Warehouse operators want to move pallets between production, floor stores and low racks without drivers. They need an autonomous counterbalance forklift that works among people, picks up pallets whether open or closed underneath, and docks itself to charge. The operator runs the trucks and mends them with its own fitters. Parts that wear or fail must therefore come out with ordinary tools and a hoist, and the battery must come out without taking the truck apart.

The trucks work indoors on dry, smooth concrete. The maker is a steel fabricator with a small machine shop. It has no foundry or forge, and 150 trucks a year do not justify press dies or injection moulds.

| Need | Target or limit |
|---|---|
| Load | 2,000 kg, centre 500 mm ahead of the fork face |
| Highest rack beam | 2,700 mm above the floor |
| Pallets | 1,200 × 800 mm; openings 73 to 300 mm from the centre on the short side, 73 to 455 mm on the long side |
| Travel | at least 1.3 m/s empty, 0.7 m/s laden |
| Lifting 2,000 kg | at least 80 mm/s |
| Floor | 5% ramps up to 5 m long, laden; joints of 10 mm crossed while rolling |
| Gates | 1,500 mm wide, 2,350 mm high |
| Length; turning radius | at most 3,300 mm; 2,000 mm |
| Empty mass | at most 3,300 kg |
| Existing docks | 24 V, 100 A; power contacts on the centreline 124 and 214 mm above the floor; pilot contacts at 169 mm, 40 mm either side |
| Work between charges | 2 hours |
| Standards | ISO 3691-4; fork mounting to ISO 2328 class 2 |
| Volume | 150 a year |

**Design reasoning**

## What 2 t ahead of the wheels demands

The load wheels stand close behind the forks, with their axle 160 mm behind the fork face. The load then acts 660 mm ahead of the axle: 2,000 × 0.66 = 1,320 kg·m. I want 1.4 times that from the truck's own weight.

A pallet on a 2,700 mm beam has its deck boards' underside about 122 mm higher. With room to lift clear, the fork tops must reach 3,000 mm.

## Choices that fix the layout

| Question | Chosen | Alternative, and why it loses |
|---|---|---|
| Drive | One steered drive wheel under the nose, two idle load wheels | Driven load wheels: a hood is 120 mm wide inside and the motor is 150 mm across. The mast fills the space inboard, and the gate leaves 80 mm a side outboard |
| Lowered mast | 1,780 mm | 2,000 mm: the roller span at full height grows from 213 to 433 mm, but the lidar's free view down over the mast shrinks from about 14° to 4° |
| Battery | Lithium iron phosphate, 230 Ah, 70 kg | Lead-acid adds useful weight, but 100 A is 0.43 of its capacity per hour, too fast for charging in pauses |
| Counterweight | 14 blocks of steel plate, about 1,280 kg | One iron casting: no foundry here, and about 8% lighter in the same space |

The short mast is the costliest of these choices in stress. I accept it for the view and pay for it in the rails.

## Balance and grip

I estimate the empty centre of mass 0.76 m behind the load axle. At 2,900 kg that gives 2,900 × 0.76 / 1,320 = 1.67. At full height and 3° forward tilt, a load centre 500 mm above the forks moves out another 134 mm, and the ratio falls to about 1.4, less the small shift of the mast itself.

Under full load the drive wheel keeps (2,204 − 1,320) / 1.36 = 650 kg, or 6.4 kN. The pieces as drawn add up to about 3,010 kg, which would bring this nearer 7 kN. Four of the blocks sit between the drive axle and the bumper's front for this reason.

Grip limits braking. At a friction of 0.5 the truck slows at 0.65 m/s², so it stops from 0.8 m/s in about 0.5 m. With the forks leading, braking takes weight off the drive wheel and the truck needs about 0.6 m. The safety controller holds it to that speed when laden. Down the 5% ramp, gravity takes 2.4 of the 3.2 kN of grip, and a stop from 0.8 m/s grows to about 2 m. The inertial sensor therefore gives the safety controller a slope signal. From 2% downhill, where a stop from 0.8 m/s takes 0.7 m, the controller holds the laden truck to 0.4 m/s, load uphill, which brings the stop on the ramp back to about 0.5 m. The signal comes only once the truck is on the slope, so its route must slow it before; if that fails, the first stop can still take about 2 m. That stays open: the scanners' fields must cover it before a ramp, and every stop here still lacks the run before the brake bites.

## Drive and steering torque

- **Drive:** 7 N·m × 26 × 0.95 = 173 N·m rated at the wheel, 480 peak. The laden ramp needs (2,400 + 480 N) × 0.125 m = 360 N·m, so a ramp is peak work for seconds. It also needs a friction of about 0.45. The truck climbs with the load uphill, which shifts weight onto the drive wheel.
- **Steering:** turning the empty truck's wheel on the spot takes roughly 0.5 × 15.9 kN × 20 mm = 159 N·m. The servo gives 216 through a 40:1 head and a 5:1 ring gear.
- **Load wheels:** each carries 21 kN on two 6307 bearings. Its axle is held in both cheeks of the hood.

## A mast that overlaps by 213 mm

Two cylinders push the inner mast 1,470 mm, and two leaf chains double that: 60 + 2 × 1,470 = 3,000 mm.

At full height the carriage hangs on two roller pairs 213 mm apart. Each roller takes 19.6 kN × 767 / 213 / 2 = 35 kN from the load, about 37 with forks and carriage. The combined bearings are rated 80 kN static. The rail tracks are induction-hardened to 45 HRC. A third roller pair spreads the load lower down. It leaves the rails near the top, and flared rail mouths lead it back in.

The cylinders need (2 × (2,000 + 258) + 201) kg × 9.81 m/s² = 46.3 kN. Two 50.8 mm bores give that at 11.4 MPa. Lifting stops at 12.5 MPa, or at 9.7 unless both forks are set wide, and the relief valve opens at 14. A 12 L/min pump moves the forks at about 99 mm/s.

## Tilt, carried by the frame

The mast hangs in bronze bushes 940 mm up, on frame plates 38.1 mm thick that rise as uprights. Load and forward tilt give 19.6 kN × (867 + 134) mm = 19.6 kN·m. Two cylinders on an 801 mm arm give 30 kN·m, even on their smaller ring faces. Each upright then bends at 12.3 kN × 645 mm / 158,500 mm³ = 50 MPa.

## Pieces and processes at 150 a year

| Pieces | Material | Process | What it asks of the shape |
|---|---|---|---|
| Frame plates, legs, outer mast's ties, head plate | S355 | plasma-cut, welded | flat outlines, rounded inner corners |
| Floor, bulkhead, drive plate | S235 | plasma-cut, drilled | race seat and pinion pilots milled in one set-up |
| Counterweight | S235 | flame-cut | plain blocks on rods and screws |
| Trunnion blocks and caps | S355 | sawn, bored in line after welding | one bore through block and cap |
| Lift cylinders | S355 tube, ductile iron gland and piston, hardened rod | sawn, turned | 15° cones where seals pass |
| Load wheel hubs | S355 | turned, seats ground | press-on tyre |
| Sheets of tower and console, rack | DC01 | laser-cut, bent | constant thickness, clinch nuts |
| Nose and top covers | ABS | vacuum-formed | draft and wide radii; seam lines routed afterwards |
| Pulleys, battery slides | acetal | turned; sawn and milled | no lubrication |
| Charging contacts | copper | laser-cut; studs sawn | flat contact faces |

Rails, forks, drive gearbox, slewing ring, tilt cylinders, power unit, battery, controllers and sensors are bought.

## Stopping safely

Two stop buttons, four laser scanners and the bumper edge open one two-channel circuit. It drops the main contactor, removes torque from the drivers, applies the brake and shuts the lowering and tilt valves. The charging bars stay cut off from the battery until the dock has sent its code through the pilot contacts.

## Leads and hoses that must move

One lift hose feeds the mast. It is laid at a 100 mm radius and ends at a bracket on the near rail, and fixed pipes go on from there. Two carriage leads run over a pulley on the mast head. The traction motor's leads have slack for ±90° of steering.

## Building and mending it

The chassis is welded and painted first. Load wheels, ten of the 14 blocks, battery and controls follow, then the drive unit, which rises through the floor, and the last four blocks. The mast is lowered into open bearing seats and capped. Forks, tower and covers come last.

In service the battery slides out through a side door. A stop screw catches it after 268 mm, before it can tip. The drive unit drops out below, but the nose cover, the four blocks on the drive plate, the steering servo and the motor must come off first. Each load-wheel axle has a tapped end for a puller.

## Check against the brief

- **Load:** balance met with the mast upright, 1.67 against 1.4. Raised and tilted forward, 2,204 / (2,000 × 0.794) = 1.39 doesn't show it: the centre of mass must be summed from the pieces, then tipping tested. Strength is shown for rollers and uprights only; rails, head plate and welds need their sums, with fatigue. A pallet entered from its short side has its centre at about 625 mm, because the pallet flaps hold it 25 mm off the fork face. I limit it to about 1,650 kg, where the stop at 12.5 MPa alone would let about 2,200 kg up. A switch behind each fork sees it only in its outermost notch. Unless both see their forks, lifting stops at (2 × (1,650 + 258) + 201) × 9.81 / 4,054 mm² = 9.7 MPa; to be tested.
- **Rack beam:** met, forks at 3,000 mm.
- **Pallets:** met. Forks on 580 mm centres suit the long side (235 to 345 mm from the centre); moved by hand to 400 mm they suit the short side (145 to 255). Only the forks go under, so closed pallets suit too.
- **Travel:** met on the level with the forks below 500 mm, 1.5 m/s empty and 0.8 laden; missed down a ramp, 0.4 laden, until the drive wheel gets more weight or the load wheels get brakes.
- **Lifting:** speed met, 99 mm/s. Whether friction and flow losses fit between 11.4 MPa and the stop at 12.5 is to be worked out.
- **Ramp:** torque met at peak only; grip and the laden stop to be tested.
- **Joints:** to be tested. The lowest pads clear the floor by 15 mm. At 0.8 m/s the truck carries 1.57 kJ, and raising the load axle 10 mm takes 0.42 kJ. At the 0.4 m/s held down a ramp it carries only 0.39 kJ, so a joint there needs help from slope or drive and a test of its own. With the forks over 500 mm or the wheel past 45° it is held to 0.3 m/s: 0.22 kJ, to which 3.2 kN of grip over 45 mm adds 0.14, so it stalls. Routes must keep such moves off joints. It will not climb a joint from rest when laden.
- **Gates:** met, 1,341 mm over the wheel guards and 2,110 mm high.
- **Length:** met, 2,965 mm level and about 3,010 tilted back.
- **Turning radius:** met, 1,758 mm.
- **Mass:** met, 2,900 kg planned and about 3,010 as the sum of the pieces.
- **Docks:** met, contacts at the given positions. Docking itself is to be tested, and the buyer must be asked for the docks' code and whether they reach 38 mm past the bumper's front.
- **Two hours' work:** to be tested. 80% of 230 Ah allows 92 A on average.
- **ISO 2328:** met, 407 mm over the carriage lips. **ISO 3691-4:** to be tested.
- **Volume:** met without press dies or injection moulds; the two covers need simple forming tools.
- **Repair:** the battery comes out through its door; the other exchanges are to be tested with the operator's fitters.

The weak spots are the heavily loaded rollers at full height and the modest grip under full load.

design.py (build123d, millimetres) builds the pieces and their assembly, and ends with product, the parts list, where each made piece names the folder of its shop programs. Part 1 of 7:

FILE: design.py
"""Driverless counterbalance forklift, 2 t. x runs from the bumper to the fork tips; the near side is -y.

Large plates keep the truck's x and z and lie about their own mid-plane; small and repeated pieces stand on their own origin."""

import math
from functools import cache

from build123d import *


# Stock
T2, T3, T5, T6, T8, T10, T13, T16, T19 = 1.9, 3.04, 4.76, 6.35, 7.94, 9.53, 12.7, 15.88, 19.05
T25, T32, T38, T102, T152 = 25.4, 31.75, 38.1, 101.6, 152.4
CLEAR = {3: 3.4, 4: 4.5, 5: 5.5, 6: 6.6, 8: 9, 10: 11, 12: 13.5, 16: 17.5, 20: 22}  # ISO 273, medium
PITCH = {3: 0.5, 4: 0.7, 5: 0.8, 6: 1, 8: 1.25, 10: 1.5, 12: 1.75, 16: 2, 20: 2.5}
CLINCH_HOLE = {4: 5.4, 5: 6.4, 6: 8.7}  # for self-clinching nuts
PANEL_HOLE = 22.5  # IEC 60947-5-1, size 22
SEAM = 0.1  # root gap of a welded joint

# Chassis
FLOOR_Z, SIDE_Y, FRAME_Y, FRAME_TOP, BODY_END = 88, 435, 400, 235, 985
DECK_Z, INSIDE_Y, BAY_Y = FLOOR_Z + T25, SIDE_Y - T5 - SEAM, FRAME_Y - T38
SKIRT_X, SKIRT_FLAT, SKIRT_ANGLE, SKIRT_CREASE, SKIRT_CORNER, SKIRT_Z, SKIRT_TOP = 55, 240, 21.5, 60, 85, 95, 312
SHELL_OUTLINE = [(1008, SKIRT_Z), (1008, 520, 4000), (940, 1042, 70), (660, 1106, 2200), (350, 1126, 80), (298, 780, 2500), (295, SKIRT_TOP, 50)]
SCANNER_WINDOW_Z = 200
DOOR_X, DOOR_Z, DOOR_GAP, LATCH_Z = (547, 778), (258, 932), 1.5, 862
HINGE_X, HINGE_GAP, DOOR_SWING = 763, 3, 108  # the door hangs on two pivots behind its rear edge and opens until it meets the shell
DOOR_MID, LATCH_SCREWS = sum(DOOR_X) / 2, [(-39, -42), (-39, 42), (39, -42), (39, 42)]
BULKHEAD_X, SHELF_Z, SHELF_X, SHELF_HALF = 532, 1090, 372, 418
DUCT, BEAM_DUCT = (300, 360, 174, 224), (300, 348, 174, 224)  # hose ways through bulkhead and rear beam, y and z
POWER_BORE, GAP_BORE, SHEET_BORE, SMALL_BORE, APRON_BORE, CONSOLE_BORE = 70, 22, 32, 24, 40, 50  # holes for grommets
PIN_BORE, FLOOR_BORE, HOOD_BORE, LEAD_BORE, LINER, WAY_R = 13, 30, 13, 10, 2, 10
GAP_HOLE, EDGE_LEAD = (413, 200), (150, 260, 73)  # sensor leads run between frame plate and leg, and under the floor
LEG_X, LEG_TOP, HOOD_X, HOOD_TOP, HOOD_Y = 305, 208, 1580, 240, 545
HOOD_R = 45  # wide enough to bend the hood's plate cold
HOOD_STEP = 8  # the outer cheek stands back from the hood's rim, which leaves a corner for the weld
LEG_BLOCK = (180, 22.225, 69.85)  # fills the gap between leg and wheel hood
UPRIGHT_X, TIE_X, TIE_TOP = 1387, 1432, 190
TRAY_Z, TRAY_SCREWS = FRAME_TOP + T25, ((615, 705), (-381, 381))
REAR_X, REAR_LEAN, REAR_SCREW_Y, REAR_SCREW_Z, REAR_GAP = 990, 7.2, (-300, 300), 1018, 1.5
TAB_Y, TAB_Z = INSIDE_Y - T25 / 2, (300, 900)  # the rear panel's screws
PAD_X, PAD_Y, PAD_D, PAD_Z = 330, 325, 70, 15  # anti-tip pads

# Counterweight
NOSE_WEIGHT_X, NOSE_WEIGHT_Y, NOSE_WEIGHT_SCREWS = (205, 440), (224, 422), (250, 395)
FLOOR_WEIGHT_X, FLOOR_WEIGHT_HALF, FLOOR_WEIGHT_SCREWS = (555, 975), 295, (640, 890)
HEAD_RELIEF, ROD_ENDS = 40, (46, 32)  # as-rolled plate comes up to 3 over: holes in the tray above the screws' heads, and what tie and saddle rods stand out
SLAB_X, SLAB_HALF, SLAB_ROD, WIDE_SLABS, SLABS = (770, 926, 962), 400, (850, 260), 4, 7
SADDLE_X, SADDLE_Y, SADDLE_FACET, SADDLE_RODS, SADDLES = (124, 262), (62, 380), (180, 245), ((195,), (100, 175)), 2  # ahead of the drive wheel, which keeps 7 kN under full load

# Drive and steering
DRIVE_X, DRIVE_R, DRIVE_WIDTH, DRIVE_PLATE_Z, DRIVE_PLATE_HALF, WELL_R = 345, 125, 80, 354, 219, 180
MODULE, RING_TEETH, PINION_TEETH, BACKLASH, PINION_WIDTH, PINION_BORE, KEY = 3, 100, 20, 0.2, 32, 19, 6
PINION_X = DRIVE_X - MODULE * (RING_TEETH + PINION_TEETH) / 2
RING_HEIGHT, RING_STEP, RING_BORE, RACE_D, INNER_BOLT_R, OUTER_BOLT_R, RING_BOLTS = 38, 7, 190, 236, 106, 131, 8
RING_Z, RING_PILOT = DRIVE_PLATE_Z - RING_STEP - RING_HEIGHT, 3  # the race is centred in a milled seat, and the gearbox's spigot in the gear
MOTOR_Z, MOTOR_D, MOTOR_LENGTH, MOTOR_BOLT_R, NECK_D = 394, 150, 230, 84, 186
LAYSHAFT_Y, HELICAL_RATIO, BEVEL_RATIO, HUB_BOLT_R = 85, 5, 5.2, 40
STEER_PILOT, STEER_BOLT, BRAKE_HEIGHT = 70, 36, 55
ANGLE_AT = 17 * 360 / RING_TEETH  # where a second pinion reads the steering angle off the ring
ANGLE_X, ANGLE_Y = [u + (DRIVE_X - PINION_X) * way(math.radians(ANGLE_AT)) for u, way in ((DRIVE_X, math.cos), (0, math.sin))]

# Load wheels
AXLE_X, WHEEL_R, WHEEL_WIDTH, RIM_D = 1705, 105, 110, 170
AXLE_D, AXLE_END_D, WHEEL_BEARING = 35, 30, (35, 80, 21)  # 6307
WHEEL_RECESS, TYRE_BAND = 5, 4
BEARING_GRIP, BAND_GRIP, BUSH_GRIP = 0.03, 0.08, 0.06  # interference on the diameter

# Mast
PIVOT_X, PIVOT_Z, TRUNNION_D, BUSH_D, BLOCK_LENGTH, BLOCK_HEIGHT, CAP_SCREW_X = 1498, 940, 45, 53, 136, 47.625, 49
UPRIGHT_TOP, CAP_DOWEL = PIVOT_Z - BLOCK_HEIGHT, (-35, -11)  # block and cap are bored in line after welding; the bush centres the cap, and a dowel keeps it the right way round
MAST_Z, MAST_TOP, STROKE = 25, 1780, 1470  # the rails reach nearly as low as the forks, for overlap at full height
FLANGE_W, WEB_W, ROOT_R, TIP_LENGTH = 63.5, 82.55, 8, 170  # hot-rolled I section
OUTER_X, OUTER_Y, INNER_X, INNER_Y = 1616, 316, 1640, 270
RAIL_HALF = WEB_W / 2 + T19
OUTER_BACK, INNER_BACK = OUTER_X - RAIL_HALF, INNER_X - RAIL_HALF
INNER_WEB = T16  # the inner rails are heavier on the carriage's side
WEB_FACE_Y, FLANGE_TIP_Y = [INNER_Y + T13 - INNER_WEB - half for half in (T13 / 2, FLANGE_W / 2)]
MOUTH_FLARE, MOUTH_LENGTH = 3, 24  # leads the carriage's third rollers back into the rails
MOUTH_HOLE, MOUTH_HOLE_DROP = 6, 9  # lies in the flare, where no roller bears
ROLLER_D, ROLLER_WIDTH, ROLLER_BORE, STUB_SHOULDER, STUB_SPIGOT = 82, 24, 50, (54, 7), 25  # combined bearings on weld-on stubs
ROLLER_HEIGHT, SIDE_ROLLER, SIDE_PLAY = 33.15, (22, 18), 0.15  # the side roller runs on the web, and an eccentric sets its play
ROLLER_END, STOP_Z, STOP_LENGTH, OVERRUN = 36, 60, 50, 6
LOW_ROLLER_Z, TOP_ROLLER_Z = MAST_Z + ROLLER_END, MAST_TOP - ROLLER_END
CARRIAGE_ROLLER_Z = (LOW_ROLLER_Z, TOP_ROLLER_Z - STROKE, 478)  # the third pair leaves the rails at full height
UPPER_TIE_Z, MID_TIE_Z, TIE_FRONT, LOW_TIE_X, LOW_TIE_Z, BRACKET_Y = 1480, 1057, 1520, 1505, (70, 175), 328
TILT_Y, TILT_Z, TILT_BASE_X, TILT_ROD_X, TILT_PIN, CLEVIS_W = 300, 139, 1040, 1478, 18, 46
TILT_BUSH_D, TILT_BUSH_LENGTH, TILT_BUSH_GRIP, TILT_PIN_PLAY = 20, 15, 0.04, 0.5  # the tilt pins turn in wrapped bushes, ISO 3547
TILT_RANGE, TILT_TRAVEL = (-5, 3), (-42, 70)  # degrees at the mast, mm at the rods
RAM_Y, BARREL_D, BARREL_WALL, ROD_D, RAM_SEAT_Z, BARREL_Z, STRAP_Z = 363, 63.5, 6.35, 44.45, 75, (96, 1615), 1466
BORE_D, PISTON_Z, PISTON_LENGTH, PISTON_NECK, PISTON_GROOVE = BARREL_D - 2 * BARREL_WALL, 104, 25, 6, (41, 6, 11)
GUIDE_GROOVE, LEAD_IN = (47.8, 14, 22), 15  # the guide ring's groove, and the angle of every cone that a seal passes
COLLAR_D, COLLAR_Z, GLAND_THREAD, GLAND_TOP = 72, (1600, 1665), 58, 1680
PISTON_STUD, OIL_WAY_X = 28, 16
GLAND_Z = PISTON_Z + PISTON_LENGTH + STROKE
PORT_Z, PORT_R, PORT_Y, PORT_RISE, JOG_Z = 85.5, 78, 26, 26, (640, 560)  # the pipes step in behind the hoods
PORT_REACH, FEED_SEAT = 35, 6  # each pipe ends in a straight of two union nuts' length
PIPE_X, PIPE_Y, PIPE_D, FEED_D, TEE_X, TEE_Y, FEED_X, FEED_END_Z = 1638, 404.5, 12.7, 15.875, 1510, -300, 1436, 480
HALF_HEIGHT, HALF_WIDTH, HALF_SCREW, HALF_SINK, HALF_GAP = 18, 30, -13, 6.5, 0.3  # half a pipe clamp, about the pipe's axis
PIPE_Z, TIE_CLAMP_Y, RAIL_CLAMP_Z = MID_TIE_Z + T6 + HALF_HEIGHT, -51, 520  # the pipes are clamped on the mid tie and on both outer rails
UNION_THREAD, UNION_PITCH, UNION_FLATS, UNION_NUT_FLATS, UNION_HOLE = 22.225, 25.4 / 14, 28.6, 25.4, 23  # bulkhead union for 5/8 inch tube, SAE J514, 7/8-14 UNF
UNION_SEAT, UNION_TAIL, UNION_BORE, HOSE_END = 10, 32, 10, (20, 58)  # the hose's end reaches from and to so far below the bracket's top
SERVICE_Z, LEADS_AT, GLAND_AT, GLAND_SIZE = FEED_END_Z - UNION_SEAT, (1478, -280), (1517, -270), 20  # a bracket on the near rail holds hose and leads
HEAD_Z, NECK_R = MAST_TOP - T38, 20
HEAD_NOTCH = (1591, HEAD_Z - 10, 20)  # the outer rail's top is cut back for the head plate: x, z and radius
GUSSET_X, GUSSET_DEPTH = 1540, 50.8
HEAD_BAND = [(1672, 398), (1464, 398, 48), (1438, 237, 200)]
CHAIN_Y, CHAIN_PITCH, CHAIN_WIDTH, CHAIN_DEPTH, CHAIN_PIN, LEAVES = 212, 15.875, 20.8, 15, 6, (2.6, 7.5)  # leaf chain LH1044, ISO 4347
SHEAVE_X, SHEAVE_Z, SHEAVE_R, SHEAVE_WIDTH, SHEAVE_BEARING = 1537.5, 1620, 60.5, 32, (40, 80, 30.2)
HANGER_Y, PULLEY_HANGER_Y, PULLEY_SHAFT, PULLEY_R, LEAD_PULLEY_Y = 245, 90, 18, 72, -142
ANCHOR_PIN_Z, LUG_PIN_Z, LUG_FOOT_Z, ANCHOR_NOSE, ANCHOR_W = 1552, 84, 55, 8.2, 30

# Carriage and forks
FORK_FACE, FORK_LENGTH, FORK_WIDTH, FORK_THICK, FORK_TOP, FORK_Y, SHANK_TOP = 1865, 1100, 110, 40, 60, 290, 580
HEEL_R = (20, 35)  # inside and outside; the heel is upset to 50
FORK_TAPER, TAPER_LENGTH, TIP_R, TIP_SENSOR_X, TIP_SCREWS = 2, 630, 45, 2872, ((-49, 49), (-34, 34))
LIP_X, LIP_Z, LIP, CARRIAGE_HALF, LOWER_HALF = FORK_FACE - FORK_THICK, (96, 503), 13, 522, 370  # ISO 2328 class 2A
BAR_X, UPPER_BAR_Z, LOWER_BAR_TOP, NOTCH_PITCH = LIP_X - T16 - T25, 335, 200, 45
HOOK_DEPTH, HOOK_HEIGHT, HOOK_WIDTH = 34.925, 50.8, 90
CHEEK_X, CHEEK_Y = 1612, WEB_FACE_Y - SIDE_PLAY - ROLLER_HEIGHT
BACKREST_TOP, BACKREST_RAIL_Z, BACKREST_PITCH, BACKREST_BARS, BACKREST_SCREWS = 977, 691, 135, 7, (1840, (354, 473))
CHAIN_TRAY_Z, CHAIN_TRAY_X, DRAG_X, DRAG_Y, DRAG_SIZE, WIRE = 574, (1708, 1814), (1728, 1806), (30, 365), (16, 28), (1718, -460)
FLAP_X, FLAP_FOOT, FLAP_TOP, FLAP_SCREW_Z, FLAP_SWITCH_Z, SWITCH_LENGTH = 1891, 75, 617, 570, 240, 60
FLAP_PROUD, FLAP_STOP, FLAP_STOP_Z, LATCH_LIFT = 20, (80, T13, 22.225), (100, 560), 7.5  # the flap's foot stands out before its crown
FORK_SWITCH, SWITCH_LUG = (322, 315), 40  # y and z: it sees a fork in the outermost notch, but not in the next
CLAMP_DEPTH, CLAMP_WAY, CLAMP_SCREW_Y, CARRIAGE_CLAMP_Z = 34, 23, (-22, 22), 168  # the leads are clamped on the mast and on the carriage
APRON_X, APRON_TOP, APRON_WINDOW, LEAD_BRACKET_SCREWS = 1652, 486, (61, 177, 273, 315), ((109, 171), (404, 445))
APRON_SPARES = (((72, 163), (254, 348)), ((-17, 17), (210, 307)), (1684, 55))  # spare tapped holes: round the window, by the camera and in the top

# Covers
SEAM_X, COVER_HALF, COVER_DRAFT, NOSE_WALL, TOP_WALL, INSERT_WALL = 413, 428, 1.5, 3.25, 4, 2
NOSE_COURSE = [(66, 250, 0), (0, 120), (1700, 23), (0, 10), (190, 64), (0, 100)]  # start, then (radius, angle) or (0, length)
NOSE_RUNS = (0, 60, 120, 190, 260, 330, 400, 470, 540, 610, 680, 745, 795, 830, 860, 890, 920, 950, 980, 1010, 1040, 1070, 1100)
NOSE_EDGE, TOP_EDGE = (240, 200, 72, 85), (390, 20, 30, 14)  # half the flat, crease radius, drop of the facet, edge radius
NOSE_TRIM_Z, NOSE_SCREW_Y, NOSE_SCREW_Z, CUP_D, CUP_DEPTH = 300, (-150, 150), 367, 15, 7
CREASE_R, FLOOR_R = 12, 6
SCRIBE_D, SCRIBE_DEPTH, CORNER_LINE_Y = 3.175, 0.6, 360  # the nose's seam lines are routed with a ball cutter; formed, they would hold on the tool
FLANK_LINE = [(212, NOSE_SCREW_Z), (212, 520, 2000), (268, 960, 600), (306, 1116, 70), (366, 1130)]
NOSE_PIN_RUN, NOSE_PIN_Y, NOSE_PIN = 1045, 200, (8, 51)  # the top of the nose drops onto the shelf on two pins
RECESS_DEPTH, RECESS_SLOPE, RECESS_START, RECESS_CORNER, RECESS_FOOT_HALF, RECESS_TOP_HALF = 17, 22, 245, 30, 188, 248
TOP_COURSE = [(390, 1162, 90), (1750, 16.6), (60, 180 - 106.6 - REAR_LEAN), (0, 70)]
TOP_TRIM_Z, WELL_Z, WELL_END_X, FASTENER_X, FASTENER_Y, STOP_RUN, STOP_Y = 1000, 1144, 540, 450, 200, 68, 348

# Nose fittings
BUMPER_HALF, BUMPER_R, BUMPER_Z, BUMPER_DEPTH, BUMPER_END, RIM_END, CAP_LENGTH = 500, 84, (65, 95), 20, 260, 858, 30
CARRIER_SCREWS = [(x, s * y) for s in (-1, 1) for x, y in ((95, 180), (300, 414), (560, 414), (820, 414))]
CARRIER_SEAMS, ENGRAVED = ((100, 295), (200,)), 0.3  # across the front at y, across the sides at x; engraved
CARRIER_PADS, CARRIER_PAD, PAD_SCREW_U = ((79, 338, 90 - SKIRT_ANGLE), (257, 464, 0)), (50, 20), (-15, 15)  # x, y and angle of the pads beside the far scanner
CORNER_SCANNER, CORNER_ANGLE, VISOR_Z, SCANNER_HALF, BRACKET_HEIGHT = (80, 434), 51, 210, 36, 122
CHARGE_HALF, CHARGE_SCREWS, CHARGE_Z, CHARGE_BLOCK, CHARGE_BAR, CHARGE_PITCH = 160, ((-142, 142), (125, 281)), 169, (182, 138, 15), (170, 40), 45
BAR_SCREW_Y, PILOT_Y, PILOT, PILOT_SCREW_Y, BLOCK_SCREW_Y, POCKET = (-70, 0, 70), 40, (54, 20), (-17, 17), (-80, 80), 3
CHARGE_STUD, LUG_PALM, LUG_REACH = (19.05, 45), 3, 34  # a copper stud behind each bar takes the cable's lug
STUD_SLOT, FLOOR_NOTCH = (24, 19.2), (120, 95)  # a slot in the block holds the stud's flats, and the floor is cut away below it
RING_LUG = (0.8, 4.4, 17)  # palm, barrel and reach of a pilot lead's lug

# Wheel guards and the height encoder's box
GUARD = [(1596, HOOD_Y), (1596, 580, 16), (1716, 672, 30), (1812, 660, 45), (1814, HOOD_Y)]
GUARD_Z, GUARD_TOP, GUARD_EYE_Z, GUARD_SCREWS, SIDE_SCANNER = 70, 217, 148, [(1655, 110), (1655, 205), (1690, 205)], (1738, 612)
SKIRT_LAP, SKIRT_SCREW_RUN = (14, 36), 25  # along the slanted side
BOX_X, BOX_Y, BOX_TOP, BOX_SCREW_Z, SLOT_Y, SLOT_SCREW_Z = (1546, 1737), (403, 507), 540, (273, 513), -462, (400, 505)

# Tower, console and head
TOWER_X, TOWER_Z, TOWER_HALF, TOWER_BACK = 415, (SHELF_Z + T13 + T10, 1930), (108, 77), (523, 495)
FOOT_X, SHELF_WAY, HEAD_WAY = (404, 540), (428, 505, -70, 70), (430, 480, -42, 42)
FOOT_SCREWS, TOWER_WINDOW, BEACON_Z, BEACON_SCREW_Y = ((440, 510), (-123, 123)), (437, 476, 1608, 1678), 1860, (-29.5, 29.5)
CONSOLE_X, CONSOLE_Z, CONSOLE_HALF, CONSOLE_R, CONSOLE_LEAN = 322, (1254, 1603), (195, 180), 25, 5
CONSOLE_SCREWS, CONSOLE_LUG_X, CONSOLE_LEAD_Z = ((-55, 55), (1300, 1550)), 386, 1400
CONSOLE_GAP, LUG_GAP, RIM_HOLE, LUG_NOSE = 1, 0.5, 5, 8  # the rim clears its back plate and side lugs, and hangs on the top lugs
SCREEN_V, SCREEN, BUTTON_V, BUTTON_PITCH = 200, (260, 172), 29, 41.5
HEAD_X, HEAD_HALF, HEAD_FLOOR_Z, HEAD_TOP, HEAD_BACK, HEAD_R = 307, 206, TOWER_Z[1] + T6, 2057, 530, 40
HEAD_SCREWS, LID_Z, LID_SCREW, LID_KNEE, LID_FALL = ((432, 478), (-63, 63)), 2048, (356, 100), 387, 8
LIDAR_X, LIDAR_Z, LIDAR_SCREW, HEIGHT = 452, 2010, 39, 2110
SPEAKER, CAMERA, SIDE_LAMP, FRONT_LAMP, JUNCTION_SCREWS = (-82, 1995), (72, 1992), (447, 1962), (40, 1951), ((479, 2015), (509, 1985))
ANTENNA_AT, ANTENNA_SCREWS = (500, 290), [(-15, 15), (15, -15)]  # on the tower shelf, under the plastic deck

# Electrics. A unit: length, width, height, screw size
PANEL_X, PANEL_SCREWS, RACK_Z, RACK_SCREW_Y = BULKHEAD_X - T10, ((-185, 390), (670, 905)), 945, (-370, -120, 120, 370)
BATTERY_X, BATTERY_Y, BATTERY, BATTERY_SCREWS = 660, -70, (190, 600, 500), [(-82, -314), (82, -314)]
SLIDE_LENGTH, SLIDE_WALL, SLIDE_LEAD, SLIDE_SCREWS, BATTERY_STOP_Y, BATTERY_HEEL = 660, 12, (30, 8), (-250, 0, 250), -388, (-45, -25)
BATTERY_Z, SLIDE_X = TRAY_Z + T6, BATTERY[0] / 2 + 0.5
BATTERY_FOOT, BATTERY_TOE, KEEPER_LENGTH, KEEPER_SCREWS = 6, 15, 80, [(-25, 27), (25, 27)]
PUMP_Y, PUMP_Z, PUMP_SCREWS = -320, 740, ((-88, 88), (-30, 30))
UNITS = {"Motor controller": (200, 140, 70, 6), "Steering driver": (140, 90, 45, 5), "Contactor": (70, 60, 65, 5), "Main fuse": (100, 40, 40, 5), "Fuse block": (100, 50, 40, 5),
         "Charge contactor": (70, 60, 65, 5), "Sense fuse": (50, 40, 35, 5), "Key relay": (50, 40, 35, 5),
         "Charge fuse": (100, 40, 40, 5), "Navigation computer": (170, 130, 55, 5), "Safety controller": (110, 90, 70, 4), "Network switch": (100, 70, 30, 4),
         "Converter": (130, 90, 40, 4), "Inertial sensor": (50, 40, 22, 4), "Carriage junction": (90, 70, 40, 5), "Pallet camera": (40, 100, 60, 5)}
ON_PANEL = {"Motor controller": [(-95, 870), (65, 870)], "Steering driver": [(205, 900)], "Contactor": [(320, 940)], "Main fuse": [(230, 725)], "Fuse block": [(175, 725)],
            "Charge contactor": [(320, 810)], "Sense fuse": [(320, 710)], "Key relay": [(110, 700)], "Charge fuse": [(378, 790)]}
ON_RACK = {"Navigation computer": [(656, -60)], "Safety controller": [(656, -200)], "Network switch": [(656, 70)], "Converter": [(656, 320)], "Inertial sensor": [(656, -330)]}
ON_APRON = {"Carriage junction": [(-130, 268)], "Pallet camera": [(0, 263)]}
BOARD_AT, BOARD, BOARD_SCREWS, BOARD_LIFT = (656, 190), (130, 90), ((-60, 60), (-40, 40)), 10


# ---------------------------------------------------------------- features

X, Y, Z = Vector(1, 0, 0), Vector(0, 1, 0), Vector(0, 0, 1)
CUT, KEEP = Mode.SUBTRACT, Mode.INTERSECT
SIDES = (-1, 1)


def sin(angle):
    return math.sin(math.radians(angle))


def cos(angle):
    return math.cos(math.radians(angle))


def tan(angle):
    return math.tan(math.radians(angle))


def plan(z):
    """Sketch plane seen from above: (x, y), thickness upward."""
    return Plane((0, 0, z), X, Z)


def flank(y):
    """Sketch plane seen from the near side: (x, z), thickness toward -y."""
    return Plane((0, y, 0), X, -Y)


def cross(x):
    """Sketch plane across the truck: (y, z), thickness toward +x."""
    return Plane((x, 0, 0), Y, X)


def at(point, axis=Z, x_dir=None):
    """The place of a piece whose own z lies along axis."""
    axis = Vector(axis).normalized()
    if x_dir is None:
        x_dir = Y - axis * axis.Y if abs(axis.X) > 0.7 else X - axis * axis.X
    return Location(Plane(Vector(point), x_dir, axis))


def path(points, closed=True):
    """Lines through corners (u, v) or (u, v, radius), joined by tangent arcs."""
    spots = [Vector(p[0], p[1]) for p in points]
    stops, edges = [], []
    for k, here in enumerate(spots):
        radius = points[k][2] if len(points[k]) > 2 else 0
        if not radius:
            stops.append((here, None, here))
            continue
        back, on = (spots[k - 1] - here).normalized(), (spots[(k + 1) % len(spots)] - here).normalized()
        half = back.get_angle(on) / 2
        crown = here + (back + on).normalized() * (radius / sin(half) - radius)
        stops.append((here + back * (radius / tan(half)), crown, here + on * (radius / tan(half))))
    for k, (start, crown, end) in enumerate(stops):
        if crown is not None:
            edges.append(Edge.make_three_point_arc(start, crown, end))
        following = stops[(k + 1) % len(stops)][0]
        if (closed or k + 1 < len(stops)) and (following - end).length > 1e-4:
            edges.append(Edge.make_line(end, following))
    return edges


def outline(points):
    return Face(Wire(path(points)))


def both(points):
    """A half outline at positive u, completed by its mirror image."""
    return [*points, *[(-p[0], *p[1:]) for p in reversed(points) if p[0]]]


def astride(points):
    """A half outline at positive v, completed by its mirror image."""
    return [*points, *[(p[0], -p[1], *p[2:]) for p in reversed(points) if p[1]]]


def frame(u0, u1, v0, v1, radius=0):
    return [(u0, v0, radius), (u1, v0, radius), (u1, v1, radius), (u0, v1, radius)]


def beside(points, gap, closed=False):
    """The corners of a parallel line, gap to the left."""
    spots, out = [Vector(p[0], p[1]) for p in points], []
    for k, here in enumerate(spots):
        come = (here - spots[k - 1]).normalized() if closed or k else None
        go = (spots[(k + 1) % len(spots)] - here).normalized() if closed or k + 1 < len(spots) else come
        come = go if come is None else come
        left = (Z.cross(come) + Z.cross(go)).normalized()
        spot = here + left * (gap / left.dot(Z.cross(go)))
        radius = points[k][2] if len(points[k]) > 2 else 0
        out.append((spot.X, spot.Y, radius and radius - math.copysign(1, come.cross(go).Z) * gap))
    return out


def band(points, thickness):
    """The section of a bent strip: points give one face, the metal lies to their left."""
    return [*points, *reversed(beside(points, thickness))]


def plate(plane, points, thickness, mode=Mode.ADD):
    extrude(plane * outline(points), thickness, dir=plane.z_dir, mode=mode)


def block(x0, x1, y0, y1, z0, z1, radius=0, mode=Mode.ADD):
    plate(plan(z0), frame(x0, x1, y0, y1, radius), z1 - z0, mode)


def bosses(points, axis, d, length, mode=Mode.ADD):
    with Locations(*[at(p, axis) for p in points]):
        Cylinder(d / 2, length, align=(Align.CENTER, Align.CENTER, Align.MIN), mode=mode)


def holes(points, axis, d, depth):
    bosses(points, axis, d, depth, CUT)


def turned(points, place=Location(), mode=Mode.ADD):
    """A half section (radius, z), revolved about the z of place."""
    revolve(place * (Plane.XZ * outline(points)), Axis.Z.located(place), mode=mode)


def flange(plane, a, b, angle, thickness, radius, points=None):
    """An edge flange on the edge a-b of a sheet that lies on plane, left of that edge. A positive angle folds it up.
    points: its outline, u from a to b and v (negative) away from the bend. Gives the flange's own plane."""
    a, b = plane.from_local_coords(a), plane.from_local_coords(b)
    along, up = (b - a).normalized(), plane.z_dir
    pivot = Axis(a + up * (thickness + radius if angle > 0 else -radius), -along if angle > 0 else along)
    root = Face(Wire.make_polygon([a, b, b + up * thickness, a + up * thickness]))
    revolve(root, pivot, abs(angle))
    leaf = Plane(pivot.position + (a - pivot.position).rotate(Axis((0, 0, 0), pivot.direction), abs(angle)), along,
                 up.rotate(Axis((0, 0, 0), pivot.direction), abs(angle)))
    if points:
        plate(leaf, points, thickness)
    return leaf


def ring(radius, count, start=0):
    return [(radius * cos(start + 360 * k / count), radius * sin(start + 360 * k / count)) for k in range(count)]


def grid(us, vs):
    return [(u, v) for u in us for v in vs]


def ease(share):
    share = min(max(share, 0), 1)
    return share * share * (3 - 2 * share)


def spine(course, run, depth=0):
    """The point (x, z, heading) so far along a course of straights and arcs, depth inside it. Heading 0 is up, 90 is +x."""
    (x, z, heading), *legs = course
    for k, (radius, size) in enumerate(legs):
        length = math.radians(size) * radius if radius else size
        step = run if k + 1 == len(legs) else min(run, length)
        if radius:
            turn = heading + math.degrees(step / radius)
            x, z, heading = x + radius * (cos(heading) - cos(turn)), z + radius * (sin(turn) - sin(heading)), turn
        else:
            x, z = x + step * sin(heading), z + step * cos(heading)
        run -= step
    return x + depth * cos(heading), z - depth * sin(heading), heading


def corners(course, first, last, depth=0):
    """That stretch of a course as corners for path()."""
    points, run = [spine(course, first, depth)[:2]], 0
    for radius, size in course[1:]:
        start, run = max(run, first), run + (math.radians(size) * radius if radius else size)
        if radius and start < min(run, last):
            x, z, heading = spine(course, start, depth)
            reach = (radius - depth) * tan(math.degrees((min(run, last) - start) / radius) / 2)
            points.append((x + reach * sin(heading), z + reach * cos(heading), radius - depth))
    return [*points, spine(course, last, depth)[:2]]


def ring_piece(bore, d, length, edge=0.5):
    """A plain ring on z = 0 with broken edges."""
    lead_in = min(edge, 0.3)
    with BuildPart() as piece:
        turned([(bore / 2, lead_in), (bore / 2 + lead_in, 0), (d / 2 - edge, 0), (d / 2, edge), (d / 2, length - edge), (d / 2 - edge, length),
                (bore / 2 + lead_in, length), (bore / 2, length - lead_in)])
    return piece.part


def grommet(d, length):
    """Its flange lies on z = 0, and it grips a hole d across that runs down from there."""
    with BuildPart() as bush:
        turned([(d / 2 - LINER, -length), (d / 2 + 0.2, -length), (d / 2 + 0.2, 0), (d / 2 + 2.5, 0), (d / 2 + 2.5, 2, 1), (d / 2 - LINER, 2)])
    return bush.part


def centre_of(way):
    return (way[0] + way[1]) / 2, (way[2] + way[3]) / 2


def liner(way, length):
    """Edge trim round a window (u0, u1, v0, v1), about its middle; it sits like a grommet."""
    rim = frame((way[0] - way[1]) / 2, (way[1] - way[0]) / 2, (way[2] - way[3]) / 2, (way[3] - way[2]) / 2, WAY_R)
    with BuildPart() as trim:
        plate(plan(-length), beside(rim, -0.2, True), length)
        plate(plan(0), beside(rim, -2.5, True), 2)
        plate(plan(-length), beside(rim, LINER, True), length + 2, CUT)
    return trim.part


def flat_piece(points, thickness, drilled=(), windows=(), plane=flank):
    """A cut plate about its own mid-plane. drilled: (d, [(u, v), ...])."""
    with BuildPart() as piece:
        base = plane(0).offset(-thickness / 2)
        plate(base, points, thickness)
        for window in windows:
            plate(base, window, thickness, CUT)
        for d, spots in drilled:
            holes([base.from_local_coords(p) for p in spots], base.z_dir, d, thickness)
    return piece.part


def bar_piece(width, depth, length, drilled=()):
    """Sawn flat bar, standing on z = 0. drilled: (point, axis, d, depth)."""
    with BuildPart() as bar:
        block(-width / 2, width / 2, -depth / 2, depth / 2, 0, length)
        for point, axis, d, deep in drilled:
            holes([point], axis, d, deep)
    return bar.part


def gear_outline(teeth, phase):
    """Involute teeth of 20 degrees, the first centred at phase; the fillets that a hob leaves at the roots are left out"""
    pitch = MODULE * teeth / 2
    base, root, tip = pitch * cos(20), pitch - 1.25 * MODULE, pitch + MODULE

    def half(r):
        pressure = math.acos(min(base / r, 1))
        return math.degrees((math.pi * MODULE - BACKLASH) / 4 / pitch + tan(20) - math.radians(20) - math.tan(pressure) + pressure)

    low, edges = max(base, root), []
    for k in range(teeth):
        spot = lambda r, way, tooth=k: Vector(r * cos(a := phase + 360 * tooth / teeth + way * half(r)), r * sin(a))
        for way in SIDES:
            edges.append(Edge.make_spline([spot(low + (tip - low) * share, way) for share in (0, 0.1, 0.3, 0.6, 1)]))
            if low > root:
                edges.append(Edge.make_line(spot(root, way), spot(low, way)))
        edges += [Edge.make_three_point_arc(spot(tip, -1), spot(tip, 0), spot(tip, 1)),
                  Edge.make_three_point_arc(spot(root, 1), spot(root, 0, k + 0.5), spot(root, -1, k + 1))]
    return Face(Wire(edges))


# ---------------------------------------------------------------- chassis

SKIRT_KNEE = SKIRT_X + (SIDE_Y - SKIRT_FLAT) * tan(SKIRT_ANGLE)
SKIRT_PLAN = [(BODY_END, SIDE_Y), (SKIRT_KNEE, SIDE_Y, SKIRT_CORNER), (SKIRT_X, SKIRT_FLAT, SKIRT_CREASE), (SKIRT_X, 0)]
NOSE_WEIGHT_MID, SLAB_RODS = sum(NOSE_WEIGHT_Y) / 2, [(SLAB_ROD[0], s * SLAB_ROD[1]) for s in SIDES]
SIGNAL_WAY, POWER_HOLE = (-114, 114, 1018, 1074), (330, 590)  # cable ways in the bulkhead


def ducts(way):
    return [frame(*sorted((s * way[0], s * way[1])), *way[2:], WAY_R) for s in SIDES]


def make_floor():
    *rim, (front, _, _) = beside(SKIRT_PLAN, T5 + SEAM)
    return flat_piece(astride([*rim, (front, FLOOR_NOTCH[1]), (*FLOOR_NOTCH, 20)]), T25, plane=plan, drilled=[
        (2 * WELL_R, [(DRIVE_X, 0)]), (FLOOR_BORE, [EDGE_LEAD[:2]]), (8, CARRIER_SCREWS), (12, grid([PAD_X], (-PAD_Y, PAD_Y))),
        (16, grid(NOSE_WEIGHT_SCREWS, (-NOSE_WEIGHT_MID, NOSE_WEIGHT_MID)) + grid(FLOOR_WEIGHT_SCREWS, [0]))])


def make_frame_plate():
    """Runs from the bulkhead through the bay and rises as the mast's upright."""
    front, start = PIVOT_X + BLOCK_LENGTH / 2, BULKHEAD_X + T13
    with BuildPart() as beam:
        plate(flank(T38 / 2), [(start, DECK_Z), (BODY_END + SEAM, DECK_Z), (BODY_END + SEAM, FLOOR_Z), (front - 34, FLOOR_Z), (front - 5, 540), (front, 700),
                               (front, UPRIGHT_TOP), (1419, UPRIGHT_TOP), (UPRIGHT_X, 800), (UPRIGHT_X, FRAME_TOP, 60), (start, FRAME_TOP)], T38)
        holes([(x, 0, FRAME_TOP) for x in TRAY_SCREWS[0]], -Z, 10, 28)
    return beam.part


def make_leg():
    return flat_piece([(LEG_X + 18, FLOOR_Z, 18), (HOOD_X, FLOOR_Z), (HOOD_X, LEG_TOP), (850, LEG_TOP, 4000), (LEG_X - 3, 282, 20)], T32)


def side_shell(door):
    """Side panel and half the skirt in one plate, as on the near side."""
    turn = 90 - SKIRT_ANGLE
    corner, crease = SKIRT_CORNER * tan(turn / 2), SKIRT_CREASE * tan(SKIRT_ANGLE / 2)
    start, facet = SKIRT_KNEE + corner, (SIDE_Y - SKIRT_FLAT) / cos(SKIRT_ANGLE) - corner - crease
    brow, high = SKIRT_TOP - SCANNER_WINDOW_Z, SKIRT_TOP - SKIRT_Z
    with BuildPart() as shell:
        side = flank(T5 - SIDE_Y)
        plate(side, [(start + 10, SKIRT_Z), *SHELL_OUTLINE, (start, SKIRT_TOP), (start, SCANNER_WINDOW_Z), (start + 10, SCANNER_WINDOW_Z)], T5)
        cheek = flange(side, (start, SKIRT_TOP), (start, SCANNER_WINDOW_Z), -turn, T5, SKIRT_CORNER - T5,
                       [(0, 0), (0, -facet), (high, -facet), (high, -22), (brow, -22), (brow, 0)])
        flange(cheek, (0, -facet), (high, -facet), -SKIRT_ANGLE, T5, SKIRT_CREASE - T5, frame(0, high, CHARGE_HALF + 0.5 + crease - SKIRT_FLAT, 0))
        if door:
            plate(side, frame(*DOOR_X, *DOOR_Z, 6), T5, CUT)
    return shell.part


def make_near_shell():
    return side_shell(True)


def make_far_shell():
    with BuildPart() as shell:
        add(mirror(side_shell(False), Plane.XZ, mode=Mode.PRIVATE))  # no door on this side
    return shell.part


def make_door():
    return flat_piece(frame(DOOR_X[0] + DOOR_GAP, DOOR_X[1] - HINGE_GAP, DOOR_Z[0] + DOOR_GAP, DOOR_Z[1] - DOOR_GAP, 6), T5,
                      windows=[frame(DOOR_MID - 33, DOOR_MID + 33, LATCH_Z - 50, LATCH_Z + 50, 8)],
                      drilled=[(4, [(DOOR_MID + u, LATCH_Z + v) for u, v in LATCH_SCREWS])])


def make_door_strip():
    """The door shuts on it, and the lock's cam catches behind it"""
    return flat_piece(frame(-90, 90, -12, 12, 3), T3)


def make_hinge_eye():
    """Welded behind the shell, beyond the edge of the opening at z = 0"""
    with BuildPart() as eye:
        block(-T5, 25, -T5, T5, -20, 0, 2)
        holes([(0, 0, 0)], -Z, 5.1, 17)
    return eye.part


def make_hinge_pin():
    with BuildPart() as pin:
        block(-T5, T5, -T5, T5, 0.05, 40, 2)
        turned([(0, -15), (2, -15), (2.5, -14), (2.5, 1), (0, 1)])
    return pin.part


def make_bulkhead():
    shoulder = TOP_TRIM_Z - 8
    return flat_piece(both([(INSIDE_Y, DECK_Z), (INSIDE_Y, shoulder), (SHELF_HALF, shoulder), (SHELF_HALF, SHELF_Z)]), T13, plane=cross, windows=[*ducts(DUCT), frame(*SIGNAL_WAY, WAY_R)], drilled=[
        (POWER_BORE, [POWER_HOLE]), (GAP_BORE, [(s * GAP_HOLE[0], GAP_HOLE[1]) for s in SIDES]), (8, grid(*PANEL_SCREWS)),
        (6, grid(RACK_SCREW_Y, [RACK_Z + 22])), (10, [(PUMP_Y + u, PUMP_Z + v) for u, v in grid(*PUMP_SCREWS)])])


def make_rear_beam():
    return flat_piece(frame(SEAM - BAY_Y, BAY_Y - SEAM, FLOOR_Z, FRAME_TOP), T19, windows=ducts(BEAM_DUCT), plane=cross)


DECK_END = spine(TOP_COURSE, 600, TOP_WALL)
REAR_KNEE_Z = DECK_END[1] - (REAR_X - DECK_END[0]) / tan(REAR_LEAN)  # the rear panel leans in to lie behind the deck's end
TABS = [(Vector(REAR_X - max(z - REAR_KNEE_Z, 0) * tan(REAR_LEAN), s * TAB_Y, z), X if z < REAR_KNEE_Z else Vector(cos(REAR_LEAN), 0, sin(REAR_LEAN))) for s in SIDES for z in TAB_Z]


def make_rear_panel():
    top, half = REAR_SCREW_Z + 15, SIDE_Y - T5 - REAR_GAP
    with BuildPart() as panel:
        plate(flank(half), band([(REAR_X, FRAME_TOP), (REAR_X, REAR_KNEE_Z, 2 * T3 + 1), (REAR_X - (top - REAR_KNEE_Z) * tan(REAR_LEAN), top)], T3), 2 * half)
        lean = Plane(REAR_SCREWS[0] - Y * REAR_SCREW_Y[0] - REAR_OUT * T3, Y, REAR_OUT)
        for s in SIDES:
            plate(lean, frame(*sorted((s * 378, s * 440)), TOP_TRIM_Z - 8 - REAR_SCREW_Z, 30), T3, CUT)
        holes(REAR_SCREWS, -REAR_OUT, CLINCH_HOLE[6], T3)
        for point, out in TABS:
            holes([point], -out, CLEAR[6], T3)
    return panel.part


def make_panel_tab():
    return bar_piece(T25, T25, 20, [((0, 0, 20), -Z, 6, 20)])


def make_cross_tie():
    """Joins the uprights' feet; the tilt rods pass through its windows."""
    return flat_piece(frame(SEAM - BAY_Y, BAY_Y - SEAM, FLOOR_Z, TIE_TOP), T16, plane=cross,
                      windows=[frame(s * TILT_Y - 34, s * TILT_Y + 34, TILT_Z - 34, TILT_Z + 34, 12) for s in SIDES])


def make_tilt_lug():
    root = BODY_END + SEAM + T19
    return flat_piece([(root, TILT_Z - 34), (TILT_BASE_X + 22, TILT_Z - 22, 20), (TILT_BASE_X + 22, TILT_Z + 22, 20), (root, TILT_Z + 34)], T19,
                      [(TILT_BUSH_D, [(TILT_BASE_X, TILT_Z)])])


GEAR_AXES, GEAR_BOLTS = [(PINION_X, 0), (ANGLE_X, ANGLE_Y)], grid(*[(-STEER_BOLT, STEER_BOLT)] * 2)
SADDLE_SPOTS, TOOLING_HOLES = [(x, s * y) for s in SIDES for x, y in grid(*SADDLE_RODS)], grid((105, 505), (-150, 150))


def make_drive_plate():
    """The race's seat and both pinions' pilots are milled in one set-up"""
    front = NOSE_COURSE[0][0] + CUP_DEPTH + NOSE_WALL
    with BuildPart() as deck:
        plate(plan(0), frame(front, BULKHEAD_X, -DRIVE_PLATE_HALF, DRIVE_PLATE_HALF), T25)
        holes([(DRIVE_X, 0, 0)], Z, RING_BORE, T25)
        holes([(DRIVE_X, 0, 0)], Z, RACE_D, RING_PILOT)
        holes([(*p, 0) for p in GEAR_AXES], Z, STEER_PILOT, T25)
        holes([(DRIVE_X + u, v, 0) for u, v in ring(INNER_BOLT_R, RING_BOLTS, 22.5)] + [(*p, 0) for p in TOOLING_HOLES], Z, CLEAR[8], T25)
        holes([(x + u, y + v, 0) for x, y in GEAR_AXES for u, v in GEAR_BOLTS], Z, 6, T25)
        holes([(*p, 0) for p in SADDLE_SPOTS], Z, 16, T25)
        holes([(front, y, NOSE_SCREW_Z - DRIVE_PLATE_Z) for y in NOSE_SCREW_Y], X, 6, 18)
    return deck.part


def make_drive_web():
    return flat_piece(frame(130, BULKHEAD_X, DECK_Z, DRIVE_PLATE_Z), T19)


PIN_X, PIN_Z, PIN_HEADING = spine(NOSE_COURSE, NOSE_PIN_RUN, RECESS_DEPTH + NOSE_WALL + 0.1)
PIN_SEATS = grid([PIN_X + (PIN_Z - SHELF_Z - T13 / 2) / tan(PIN_HEADING)], (-NOSE_PIN_Y, NOSE_PIN_Y))
ANTENNA_SPOTS = [(ANTENNA_AT[0] + u, s * ANTENNA_AT[1] + v) for s in SIDES for u, v in ANTENNA_SCREWS]


def make_tower_shelf():
    return flat_piece(frame(SHELF_X, BULKHEAD_X + T13, -SHELF_HALF, SHELF_HALF), T13, plane=plan, windows=[frame(*SHELF_WAY, WAY_R)],
                      drilled=[(10, grid(*FOOT_SCREWS)), (PIN_BORE, PIN_SEATS), (6, grid([FASTENER_X], (-FASTENER_Y, FASTENER_Y))), (4, ANTENNA_SPOTS)])


def make_charge_post():
    return flat_piece(frame(-28, 28, DECK_Z, NOSE_TRIM_Z - 4), T10, [(6, grid([-14], CHARGE_SCREWS[1]))], plane=cross)


def hood_cheek(tail, step=0):
    return [*tail, (AXLE_X - 60, FLOOR_Z), (AXLE_X - 38, 62, 20), (AXLE_X + 42, 62, 30), (AXLE_X + 42, 150, 40), (AXLE_X - 8, HOOD_TOP - step, 10),
            (HOOD_X + step, HOOD_TOP - step, HOOD_R - step)]


def make_inner_cheek():
    return flat_piece(hood_cheek([(HOOD_X, 180), (1300, 180), (1300, FLOOR_Z)]), T13, [(AXLE_END_D, [(AXLE_X, WHEEL_R)])])


HOOD_ENTRY, HOOD_LEAD = (424, 184), (1618, 198)  # the side scanner's lead enters the hood and crosses it behind a shield
WELL_SHIELD_Z, WELL_SHIELD_SLOPE = 163, 42


def make_outer_cheek():
    return flat_piece(hood_cheek([(HOOD_X + HOOD_STEP, FLOOR_Z)], HOOD_STEP), T13, [(AXLE_D, [(AXLE_X, WHEEL_R)]), (8, GUARD_SCREWS), (15, [HOOD_LEAD])])

def make_far_hood():
    with BuildPart() as hood:
        plate(flank(HOOD_Y - T13), band([(AXLE_X - 14, HOOD_TOP), (HOOD_X, HOOD_TOP, HOOD_R), (HOOD_X, FLOOR_Z)], T16), HOOD_Y - FRAME_Y - 2 * T13)
        holes([(HOOD_X, *HOOD_ENTRY)], X, HOOD_BORE, T16)
    return hood.part


def make_near_hood():
    with BuildPart() as hood:
        add(mirror(make_far_hood(), Plane.XZ, mode=Mode.PRIVATE))
    return hood.part


def make_well_shield():
    """Closes the hood's corner from cheek to cheek, 8 off the tyre; the lead is drawn through behind it with the wheel in place"""
    half = (HOOD_Y - FRAME_Y) / 2 - T13 - SEAM
    return flat_piece(frame(SEAM, (HOOD_TOP - T16 - WELL_SHIELD_Z) / sin(WELL_SHIELD_SLOPE) - SEAM, -half, half), T3, plane=plan)


def make_leg_block():
    return bar_piece(*LEG_BLOCK)


def make_trunnion_block():
    with BuildPart() as seat:
        block(-BLOCK_LENGTH / 2, BLOCK_LENGTH / 2, -T38 / 2, T38 / 2, -BLOCK_HEIGHT, 0)
        holes([(0, -T38, 0)], Y, BUSH_D, 2 * T38)
        holes([(s * CAP_SCREW_X, 0, 0) for s in SIDES], -Z, 12, 34)
        holes([(*CAP_DOWEL, 0)], -Z, 6, 13)
        holes([(0, 0, 0)], -Z, 4, BUSH_D / 2 + 12)
    return seat.part


NIPPLE_SINK = 6


def make_trunnion_cap():
    with BuildPart() as cap:
        block(-BLOCK_LENGTH / 2, BLOCK_LENGTH / 2, -T38 / 2, T38 / 2, 0, BLOCK_HEIGHT)
        holes([(0, -T38, 0)], Y, BUSH_D, 2 * T38)
        screws = [(s * CAP_SCREW_X, 0, BLOCK_HEIGHT) for s in SIDES]
        holes(screws, -Z, CLEAR[12], BLOCK_HEIGHT)
        holes(screws, -Z, 19, 13)
        holes([(*CAP_DOWEL, 0)], Z, 6, 13)
        holes([(0, 0, BLOCK_HEIGHT)], -Z, 15, NIPPLE_SINK)
        holes([(0, 0, BLOCK_HEIGHT)], -Z, 6, BLOCK_HEIGHT)
    return cap.part


def make_grease_nipple():
    with BuildPart() as nipple:
        extrude(outline(ring(7 / 2 / cos(30), 6)), 3, dir=Z)
        bosses([(0, 0, 0)], -Z, 6, 6.5)
        turned([(0, 1), (2.5, 3), (0, 3)], mode=CUT)
    return nipple.part


def make_trunnion_bush():
    """The cap grips it, and a dowel in the seat keeps its grease hole on top."""
    bore, r = TRUNNION_D / 2, (BUSH_D + BUSH_GRIP) / 2
    with BuildPart() as bush:
        turned([(bore + 0.5, -2), (31, -2), (31, 0), (r, 0), (r, T38 - 0.5), (r - 0.5, T38), (bore + 0.5, T38), (bore, T38 - 0.5), (bore, -1.5)])
        holes([(-BUSH_D, 0, T38 / 2)], X, 4.5, 2 * BUSH_D)
    return bush.part


KEEPER_Y, TRAY_PLAN = BATTERY_Y + BATTERY[1] / 2 + 1, frame(BULKHEAD_X + T13 + 2, BODY_END, -FRAME_Y, FRAME_Y)


SLIDE_HOLE = BATTERY_SCREWS[1][0] - SLIDE_X
SLIDE_SPOTS = [(BATTERY_X + u, BATTERY_Y + v) for u, _ in BATTERY_SCREWS for v in SLIDE_SCREWS]


def tray_blank(*drilled):
    return flat_piece(TRAY_PLAN, T25, [(HEAD_RELIEF, grid(FLOOR_WEIGHT_SCREWS, [0])), *drilled], plane=plan)


def make_tray():
    """Carries the battery and the stack of slabs"""
    with BuildPart() as tray:
        add(tray_blank(
            (20, SLAB_RODS), (8, [(BATTERY_X + u, BATTERY_Y + v) for u, v in BATTERY_SCREWS] + [(BATTERY_X + u, KEEPER_Y + v) for u, v in KEEPER_SCREWS]),
            (6, [*SLIDE_SPOTS, (BATTERY_X, BATTERY_STOP_Y)])))
        with Locations(*[(*p, T25 / 2) for p in grid(*TRAY_SCREWS)]):
            CounterSinkHole(CLEAR[10] / 2, 1.12 * 10, counter_sink_angle=90)
    return tray.part


SLIDE_GUIDE = astride([(SLIDE_LEAD[1], SLIDE_LENGTH / 2), (0, SLIDE_LENGTH / 2 - SLIDE_LEAD[0])])
SLIDE_SINK = 0.5


def make_battery_slide():
    """The battery runs on its floor; its wall, at x = 0, guides it and is flared at the ends"""
    half = SLIDE_LENGTH / 2
    with BuildPart() as slide:
        block(SLIDE_WALL - T38, SLIDE_WALL, -half, half, 0, T6)
        plate(plan(T6), [*SLIDE_GUIDE, (SLIDE_WALL, -half), (SLIDE_WALL, half)], T19 - T6)
        holes([(SLIDE_HOLE, s * BATTERY_SCREWS[1][1], 0) for s in SIDES], Z, CLEAR[8], T6)
        with Locations(*[(SLIDE_HOLE, y, T6) for y in SLIDE_SCREWS]):
            CounterSinkHole(CLEAR[6] / 2, 1.12 * 6 + SLIDE_SINK, counter_sink_angle=90)
    return slide.part


KEEPER_STEP = T6 + BATTERY_FOOT + 0.5


def make_battery_keeper():
    """The battery slides in at the door until its toe lies under this lip"""
    with BuildPart() as keeper:
        block(-KEEPER_LENGTH / 2, KEEPER_LENGTH / 2, 0, T38, 0, T19)
        block(-KEEPER_LENGTH / 2, KEEPER_LENGTH / 2, 0, BATTERY_TOE, 0, KEEPER_STEP, mode=CUT)
        holes([(*p, 0) for p in KEEPER_SCREWS], Z, CLEAR[8], T19)
    return keeper.part


def make_saddle_weight():
    """Two lie on the drive plate each side of the steering motor"""
    (x0, x1), (y0, y1) = SADDLE_X, SADDLE_Y
    return flat_piece([(x0, y0, 10), (x1, y0, 10), (x1, y1, 10), (SADDLE_FACET[0], y1, 20), (x0, SADDLE_FACET[1], 20)], T152, [(CLEAR[16], grid(*SADDLE_RODS))], plane=plan)


def make_nose_weight():
    half = NOSE_WEIGHT_Y[1] - NOSE_WEIGHT_MID
    return flat_piece(frame(*NOSE_WEIGHT_X, -half, half, 20), T152, [(CLEAR[16], grid(NOSE_WEIGHT_SCREWS, [0]))], plane=plan)


def make_floor_weight():
    return flat_piece(frame(*FLOOR_WEIGHT_X, -FLOOR_WEIGHT_HALF, FLOOR_WEIGHT_HALF, 20), T102, [(CLEAR[16], grid(FLOOR_WEIGHT_SCREWS, [0]))], plane=plan)


def weight_slab(back):
    return flat_piece(frame(SLAB_X[0], back, -SLAB_HALF, SLAB_HALF, 20), T102, [(CLEAR[20], SLAB_RODS)], plane=plan)


def make_wide_slab():
    return weight_slab(SLAB_X[2])


def make_narrow_slab():
    return weight_slab(SLAB_X[1])


def make_tip_pad():
    high = FLOOR_Z - PAD_Z
    with BuildPart() as pad:
        turned([(13, 0), (PAD_D / 2 - 6, 0), (PAD_D / 2, 6), (PAD_D / 2, high - 1), (PAD_D / 2 - 1, high), (CLEAR[12] / 2, high), (CLEAR[12] / 2, high - 40), (13, high - 40)])
    return pad.part


# ---------------------------------------------------------------- wheels and steering

def make_wheel_hub(stock=0):
    """stock: what the lathe leaves on the ground seats of the bearings and of the tyre's band."""
    half, seat, (_, bore, wide) = WHEEL_WIDTH / 2, WHEEL_WIDTH / 2 - WHEEL_RECESS, WHEEL_BEARING
    r, rim = (bore - BEARING_GRIP) / 2, (RIM_D + BAND_GRIP) / 2
    side = [(r - 5, seat - wide), (r - stock, seat - wide), (r - stock, half - 1 - stock), (r + 1, half), (rim - 1, half), (rim + stock, half - 1 - stock)]
    with BuildPart() as hub:
        turned([*side, *[(r, -z) for r, z in reversed(side)]])
    return hub.part


def make_tyre_band():
    with BuildPart() as steel:
        turned(frame(RIM_D / 2, RIM_D / 2 + TYRE_BAND, -WHEEL_WIDTH / 2, WHEEL_WIDTH / 2))
    return steel.part


def make_load_tyre():
    half, root = WHEEL_WIDTH / 2, RIM_D / 2 + TYRE_BAND
    with BuildPart() as tyre:
        turned([(root, -half), (WHEEL_R, 4 - half, 10), (WHEEL_R, half - 4, 10), (root, half)])
    return tyre.part


def make_axle(drilled=True):
    """Its shoulder stops on the inner cheek, the guard's back plate keeps it in, and a screw in its end draws it out"""
    length, big, small = HOOD_Y - FRAME_Y - 0.5, AXLE_D / 2 - 0.01, AXLE_END_D / 2 - 0.02
    with BuildPart() as axle:
        turned([(0, 0), (small - 1, 0), (small, 1), (small, T13), (big - 1, T13), (big, T13 + 1), (big, length - 1), (big - 1, length), (0, length)])
        if drilled:
            holes([(0, 0, length)], -Z, 10, 22)
    return axle.part


def make_wheel_spacer():
    return ring_piece(AXLE_D + 0.5, 44, (HOOD_Y - FRAME_Y - WHEEL_WIDTH) / 2 - T13 + WHEEL_RECESS - 0.5)


def make_wheel_sleeve():
    return ring_piece(AXLE_D + 0.5, 44, WHEEL_WIDTH - 2 * (WHEEL_RECESS + WHEEL_BEARING[2]))


def bearing_ring(size, outer):
    bore, d, wide = size
    race = (bore + d) / 2
    return ring_piece(race + 0.1, d, wide, 1) if outer else ring_piece(bore, race, wide, 1)


RACE_TOP = RING_STEP + RING_HEIGHT + RING_PILOT


def make_slewing_inner():
    r = RACE_D / 2 - 0.05
    with BuildPart() as race:
        turned([(RING_BORE / 2, RING_STEP), (r, RING_STEP), (r, RACE_TOP - 0.8), (r - 0.8, RACE_TOP), (RING_BORE / 2, RACE_TOP)])
        turned([(RACE_D / 2 - 1, 15), (RACE_D / 2 + 4, 22), (RACE_D / 2 - 1, 29)])
        holes([(*p, RACE_TOP) for p in ring(INNER_BOLT_R, RING_BOLTS, 22.5)], -Z, 8, 22)
    return race.part


def make_slewing_gear():
    with BuildPart() as gear:
        extrude(gear_outline(RING_TEETH, 0), RING_HEIGHT, dir=Z)
        holes([(0, 0, 0)], Z, RACE_D, RING_HEIGHT)
        turned([(RACE_D / 2 - 1, 14.9), (RACE_D / 2 + 4.1, 22), (RACE_D / 2 - 1, 29.1)], mode=CUT)
        bolts = [(*p, RING_HEIGHT) for p in ring(OUTER_BOLT_R, RING_BOLTS, 22.5)]
        holes(bolts, -Z, CLEAR[8], RING_HEIGHT)
        holes(bolts, -Z, 14.5, 9)
    return gear.part
